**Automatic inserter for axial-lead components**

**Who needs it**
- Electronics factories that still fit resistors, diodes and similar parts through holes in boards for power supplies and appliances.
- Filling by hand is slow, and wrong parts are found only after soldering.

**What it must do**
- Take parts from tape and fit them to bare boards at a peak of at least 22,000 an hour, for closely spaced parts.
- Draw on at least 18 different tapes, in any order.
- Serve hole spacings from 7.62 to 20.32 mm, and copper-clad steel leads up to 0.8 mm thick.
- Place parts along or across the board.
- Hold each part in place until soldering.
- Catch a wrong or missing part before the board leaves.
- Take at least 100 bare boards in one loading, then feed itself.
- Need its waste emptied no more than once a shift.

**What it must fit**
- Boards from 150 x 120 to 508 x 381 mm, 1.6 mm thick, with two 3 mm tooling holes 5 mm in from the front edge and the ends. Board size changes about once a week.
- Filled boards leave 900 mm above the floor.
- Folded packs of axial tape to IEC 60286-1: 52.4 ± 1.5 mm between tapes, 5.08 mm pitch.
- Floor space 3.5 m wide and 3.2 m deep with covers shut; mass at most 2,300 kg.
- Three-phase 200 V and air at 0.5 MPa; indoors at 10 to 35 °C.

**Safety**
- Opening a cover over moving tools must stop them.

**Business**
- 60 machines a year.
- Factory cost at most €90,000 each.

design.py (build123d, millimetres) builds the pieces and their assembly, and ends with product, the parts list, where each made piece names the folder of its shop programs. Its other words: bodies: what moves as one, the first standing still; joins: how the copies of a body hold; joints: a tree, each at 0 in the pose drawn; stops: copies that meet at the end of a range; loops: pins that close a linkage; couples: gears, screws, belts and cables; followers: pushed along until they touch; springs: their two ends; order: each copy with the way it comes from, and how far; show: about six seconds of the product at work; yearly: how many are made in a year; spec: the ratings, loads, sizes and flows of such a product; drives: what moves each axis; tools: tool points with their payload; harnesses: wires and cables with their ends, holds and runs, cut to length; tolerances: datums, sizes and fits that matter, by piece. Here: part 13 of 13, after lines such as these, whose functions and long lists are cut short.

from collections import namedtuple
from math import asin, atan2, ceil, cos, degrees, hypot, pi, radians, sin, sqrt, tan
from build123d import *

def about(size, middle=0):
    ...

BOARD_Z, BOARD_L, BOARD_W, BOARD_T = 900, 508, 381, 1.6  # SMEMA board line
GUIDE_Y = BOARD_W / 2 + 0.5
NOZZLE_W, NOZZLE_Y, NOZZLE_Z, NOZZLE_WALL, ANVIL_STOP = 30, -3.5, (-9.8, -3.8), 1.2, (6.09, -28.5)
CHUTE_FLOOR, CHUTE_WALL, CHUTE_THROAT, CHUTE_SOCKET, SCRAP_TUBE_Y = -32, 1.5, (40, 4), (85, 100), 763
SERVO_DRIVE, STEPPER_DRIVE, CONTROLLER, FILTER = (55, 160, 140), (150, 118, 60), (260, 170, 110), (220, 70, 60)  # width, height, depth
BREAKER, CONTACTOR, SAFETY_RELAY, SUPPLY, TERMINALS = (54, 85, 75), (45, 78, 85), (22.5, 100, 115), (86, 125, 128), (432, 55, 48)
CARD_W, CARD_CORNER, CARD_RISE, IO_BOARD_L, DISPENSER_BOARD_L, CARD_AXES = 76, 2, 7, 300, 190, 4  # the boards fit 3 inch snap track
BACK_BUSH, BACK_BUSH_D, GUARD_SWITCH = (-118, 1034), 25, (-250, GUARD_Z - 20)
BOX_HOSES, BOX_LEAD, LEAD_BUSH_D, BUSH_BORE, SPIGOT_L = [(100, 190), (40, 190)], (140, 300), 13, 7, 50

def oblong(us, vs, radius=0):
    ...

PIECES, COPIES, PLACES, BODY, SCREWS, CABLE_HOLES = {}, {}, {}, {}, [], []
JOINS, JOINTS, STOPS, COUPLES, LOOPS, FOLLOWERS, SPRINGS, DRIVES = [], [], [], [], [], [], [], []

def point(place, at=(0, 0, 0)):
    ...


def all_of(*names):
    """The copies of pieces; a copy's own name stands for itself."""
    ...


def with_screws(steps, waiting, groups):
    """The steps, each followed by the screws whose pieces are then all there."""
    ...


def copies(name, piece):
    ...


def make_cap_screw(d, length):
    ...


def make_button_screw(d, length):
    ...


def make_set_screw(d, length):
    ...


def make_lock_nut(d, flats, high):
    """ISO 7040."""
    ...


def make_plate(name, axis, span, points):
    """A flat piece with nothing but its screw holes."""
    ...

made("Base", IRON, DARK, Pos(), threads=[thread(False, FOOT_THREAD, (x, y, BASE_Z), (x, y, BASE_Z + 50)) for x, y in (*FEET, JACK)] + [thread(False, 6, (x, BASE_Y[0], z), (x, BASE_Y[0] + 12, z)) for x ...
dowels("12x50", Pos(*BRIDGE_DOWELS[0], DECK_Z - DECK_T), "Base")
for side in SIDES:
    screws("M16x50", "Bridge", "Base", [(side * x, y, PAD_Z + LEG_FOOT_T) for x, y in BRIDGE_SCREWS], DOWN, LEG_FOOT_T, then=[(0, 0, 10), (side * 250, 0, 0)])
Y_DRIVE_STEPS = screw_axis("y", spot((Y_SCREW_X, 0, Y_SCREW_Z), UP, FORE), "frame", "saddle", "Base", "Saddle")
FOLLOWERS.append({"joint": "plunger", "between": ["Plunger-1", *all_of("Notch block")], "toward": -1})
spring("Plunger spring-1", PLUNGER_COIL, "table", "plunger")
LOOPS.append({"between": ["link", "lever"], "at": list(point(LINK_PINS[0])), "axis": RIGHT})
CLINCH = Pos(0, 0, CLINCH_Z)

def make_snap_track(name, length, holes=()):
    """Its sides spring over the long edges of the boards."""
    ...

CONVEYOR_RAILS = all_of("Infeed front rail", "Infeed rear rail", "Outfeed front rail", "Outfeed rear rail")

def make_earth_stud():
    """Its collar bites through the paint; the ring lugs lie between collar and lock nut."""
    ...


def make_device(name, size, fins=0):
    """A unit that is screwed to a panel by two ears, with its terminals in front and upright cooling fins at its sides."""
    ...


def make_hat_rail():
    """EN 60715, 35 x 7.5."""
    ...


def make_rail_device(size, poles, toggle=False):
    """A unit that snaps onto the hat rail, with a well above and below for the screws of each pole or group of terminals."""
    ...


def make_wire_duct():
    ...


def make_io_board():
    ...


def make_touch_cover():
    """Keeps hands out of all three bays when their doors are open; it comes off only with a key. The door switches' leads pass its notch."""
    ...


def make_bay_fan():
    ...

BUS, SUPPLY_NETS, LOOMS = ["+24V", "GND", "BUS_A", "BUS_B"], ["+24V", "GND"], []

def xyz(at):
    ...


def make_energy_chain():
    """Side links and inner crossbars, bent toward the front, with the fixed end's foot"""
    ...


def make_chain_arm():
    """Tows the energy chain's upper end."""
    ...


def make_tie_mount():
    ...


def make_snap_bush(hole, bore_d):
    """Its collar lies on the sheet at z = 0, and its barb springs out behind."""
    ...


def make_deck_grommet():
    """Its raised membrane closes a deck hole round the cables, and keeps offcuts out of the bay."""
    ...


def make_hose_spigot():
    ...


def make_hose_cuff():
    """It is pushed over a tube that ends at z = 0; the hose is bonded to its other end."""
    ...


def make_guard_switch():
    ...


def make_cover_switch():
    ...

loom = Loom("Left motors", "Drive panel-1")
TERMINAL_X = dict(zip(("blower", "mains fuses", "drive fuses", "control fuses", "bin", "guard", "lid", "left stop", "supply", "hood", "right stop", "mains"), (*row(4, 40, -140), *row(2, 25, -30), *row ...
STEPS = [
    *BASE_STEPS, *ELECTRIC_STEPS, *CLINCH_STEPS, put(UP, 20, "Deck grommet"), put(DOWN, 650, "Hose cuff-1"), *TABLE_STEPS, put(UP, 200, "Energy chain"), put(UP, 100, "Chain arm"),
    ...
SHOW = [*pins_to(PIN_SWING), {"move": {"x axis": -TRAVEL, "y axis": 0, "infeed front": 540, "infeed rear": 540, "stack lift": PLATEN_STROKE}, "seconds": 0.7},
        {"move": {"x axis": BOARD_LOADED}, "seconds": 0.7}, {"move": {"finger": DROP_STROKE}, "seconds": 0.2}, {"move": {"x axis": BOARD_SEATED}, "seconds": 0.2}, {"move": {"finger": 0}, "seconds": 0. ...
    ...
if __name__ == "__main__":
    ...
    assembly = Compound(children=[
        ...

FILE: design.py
        *copies("Servo drive", make_device("Servo drive", SERVO_DRIVE, 9)),  # Servo drive

        *copies("Stepper drive", make_device("Stepper drive", STEPPER_DRIVE, 5)),  # Stepper drive
        *copies("Mains filter", make_device("Mains filter", FILTER)),  # Mains filter
        *copies("Hat rail", make_hat_rail()),  # Hat rail
        *copies("Wire duct", make_wire_duct()),  # Wire duct
        *copies("Breaker", make_rail_device(BREAKER, 3, toggle=True)),  # Breaker
        *copies("Contactor", make_rail_device(CONTACTOR, 5)),  # Contactor
        *copies("Safety relay", make_rail_device(SAFETY_RELAY, 4)),  # Safety relay
        *copies("Power supply", make_rail_device(SUPPLY, 6)),  # Power supply
        *copies("Terminal strip", make_rail_device(TERMINALS, len(TERMINAL_X))),  # Terminal strip
        *copies("Bay fan", make_bay_fan()),  # Bay fan
        *copies("Touch cover", make_touch_cover()),  # Touch cover
        *copies("Energy chain", make_energy_chain()),  # Energy chain
        *copies("Chain arm", make_chain_arm()),  # Chain arm
        *copies("Tie mount", make_tie_mount()),  # Tie mount
        *copies("Back bush", make_snap_bush(BACK_BUSH_D, 20)),  # Back bush
        *copies("Deck grommet", make_deck_grommet()),  # Deck grommet
        *copies("Lead bush", make_snap_bush(LEAD_BUSH_D, BUSH_BORE)),  # Lead bush
        *copies("Hose spigot", make_hose_spigot()),  # Hose spigot
        *copies("Hose cuff", make_hose_cuff()),  # Hose cuff
        *copies("Earth stud", make_earth_stud()),  # Earth stud
        *copies("Earth lock nut", make_lock_nut(5, 8, 4.7)),  # Earth lock nut
        *copies("Guard switch", make_guard_switch()),  # Guard switch
        *copies("Guard magnet", make_plate("Guard magnet", "Z", (-24, 0), oblong(about(24), about(20), 3))),  # Guard magnet
        *copies("Cover switch", make_cover_switch()),  # Cover switch
        *copies("IO board", make_io_board()),  # IO board
        *copies("IO track", make_snap_track("IO track", IO_BOARD_L)),  # IO track
        *copies("Button screw M3x8", make_button_screw(3, 8)),  # Button screw M3x8
        *copies("Button screw M3x14", make_button_screw(3, 14)),  # Button screw M3x14
        *copies("Button screw M4x6", make_button_screw(4, 6)),  # Button screw M4x6
        *copies("Button screw M4x8", make_button_screw(4, 8)),  # Button screw M4x8
        *copies("Button screw M4x12 with thread lock", make_button_screw(4, 12)),  # Button screw M4x12 with thread lock
        *copies("Button screw M6x16", make_button_screw(6, 16)),  # Button screw M6x16
        *copies("Cap screw M3x10", make_cap_screw(3, 10)),  # Cap screw M3x10
        *copies("Cap screw M4x16", make_cap_screw(4, 16)),  # Cap screw M4x16
        *copies("Cap screw M4x25", make_cap_screw(4, 25)),  # Cap screw M4x25
        *copies("Cap screw M4x40", make_cap_screw(4, 40)),  # Cap screw M4x40
        *copies("Cap screw M5x12", make_cap_screw(5, 12)),  # Cap screw M5x12
        *copies("Cap screw M5x20", make_cap_screw(5, 20)),  # Cap screw M5x20
        *copies("Cap screw M5x50", make_cap_screw(5, 50)),  # Cap screw M5x50
        *copies("Cap screw M6x25", make_cap_screw(6, 25)),  # Cap screw M6x25
        *copies("Cap screw M8x30", make_cap_screw(8, 30)),  # Cap screw M8x30
        *copies("Cap screw M10x20", make_cap_screw(10, 20)),  # Cap screw M10x20
        *copies("Cap screw M10x40", make_cap_screw(10, 40)),  # Cap screw M10x40
        *copies("Cap screw M16x50", make_cap_screw(16, 50)),  # Cap screw M16x50
        *copies("Set screw M3x4", make_set_screw(3, 4)),  # Set screw M3x4
        *copies("Set screw M5x6 with thread lock", make_set_screw(5, 6)),  # Set screw M5x6 with thread lock
    ])

product = {
    "name": "Automatic axial-lead component inserter",
    "yearly": 60,
    "pieces": PIECES,
    "bodies": {body: [copy for copy in BODY if BODY[copy] == body] for body in dict.fromkeys(BODY.values())},
    "joins": JOINS, "joints": JOINTS, "stops": STOPS, "loops": LOOPS, "couples": COUPLES, "followers": FOLLOWERS, "springs": SPRINGS, "drives": DRIVES,
    "tools": [{"on": "Board rail-1", "at": [0, -GUIDE_Y, BOARD_Z], "payload_kg": 22.7}],
    "tolerances": {"together": [["Bridge", "Base"]]},
    "spec": {
        "grams": 2_000_000,
        "size": [3090, None, 1840], "volts": 200, "watts": 3500, "bar": 5,
        "flows": [{"of": "air", "bar": 0.08, "in": xyz(mouth), "out": xyz(point(PLACES[cuff])), "bore": gap} for mouth, cuff, gap in (  # suction for the offcuts
            (point(CLINCH, (0, NOZZLE_Y, sum(NOZZLE_Z) / 2)), "Hose cuff-1", NOZZLE_Z[1] - NOZZLE_Z[0]),
            (point(PLACES["Scrap chute-1"], (0, CHUTE_THROAT[0], CHUTE_FLOOR + CHUTE_WALL + CHUTE_THROAT[1] / 2)), "Hose cuff-3", CHUTE_THROAT[1]))],
        "mates": [[plate, "NEMA 17 mount"] for plate in all_of("Span motor plate", *CONVEYOR_RAILS)],
    },
    "harnesses": [loom.harness() for loom in LOOMS],
    "order": with_screws(STEPS, {s.copy: s for s in SCREWS}, {})[0],
    "show": SHOW,
}
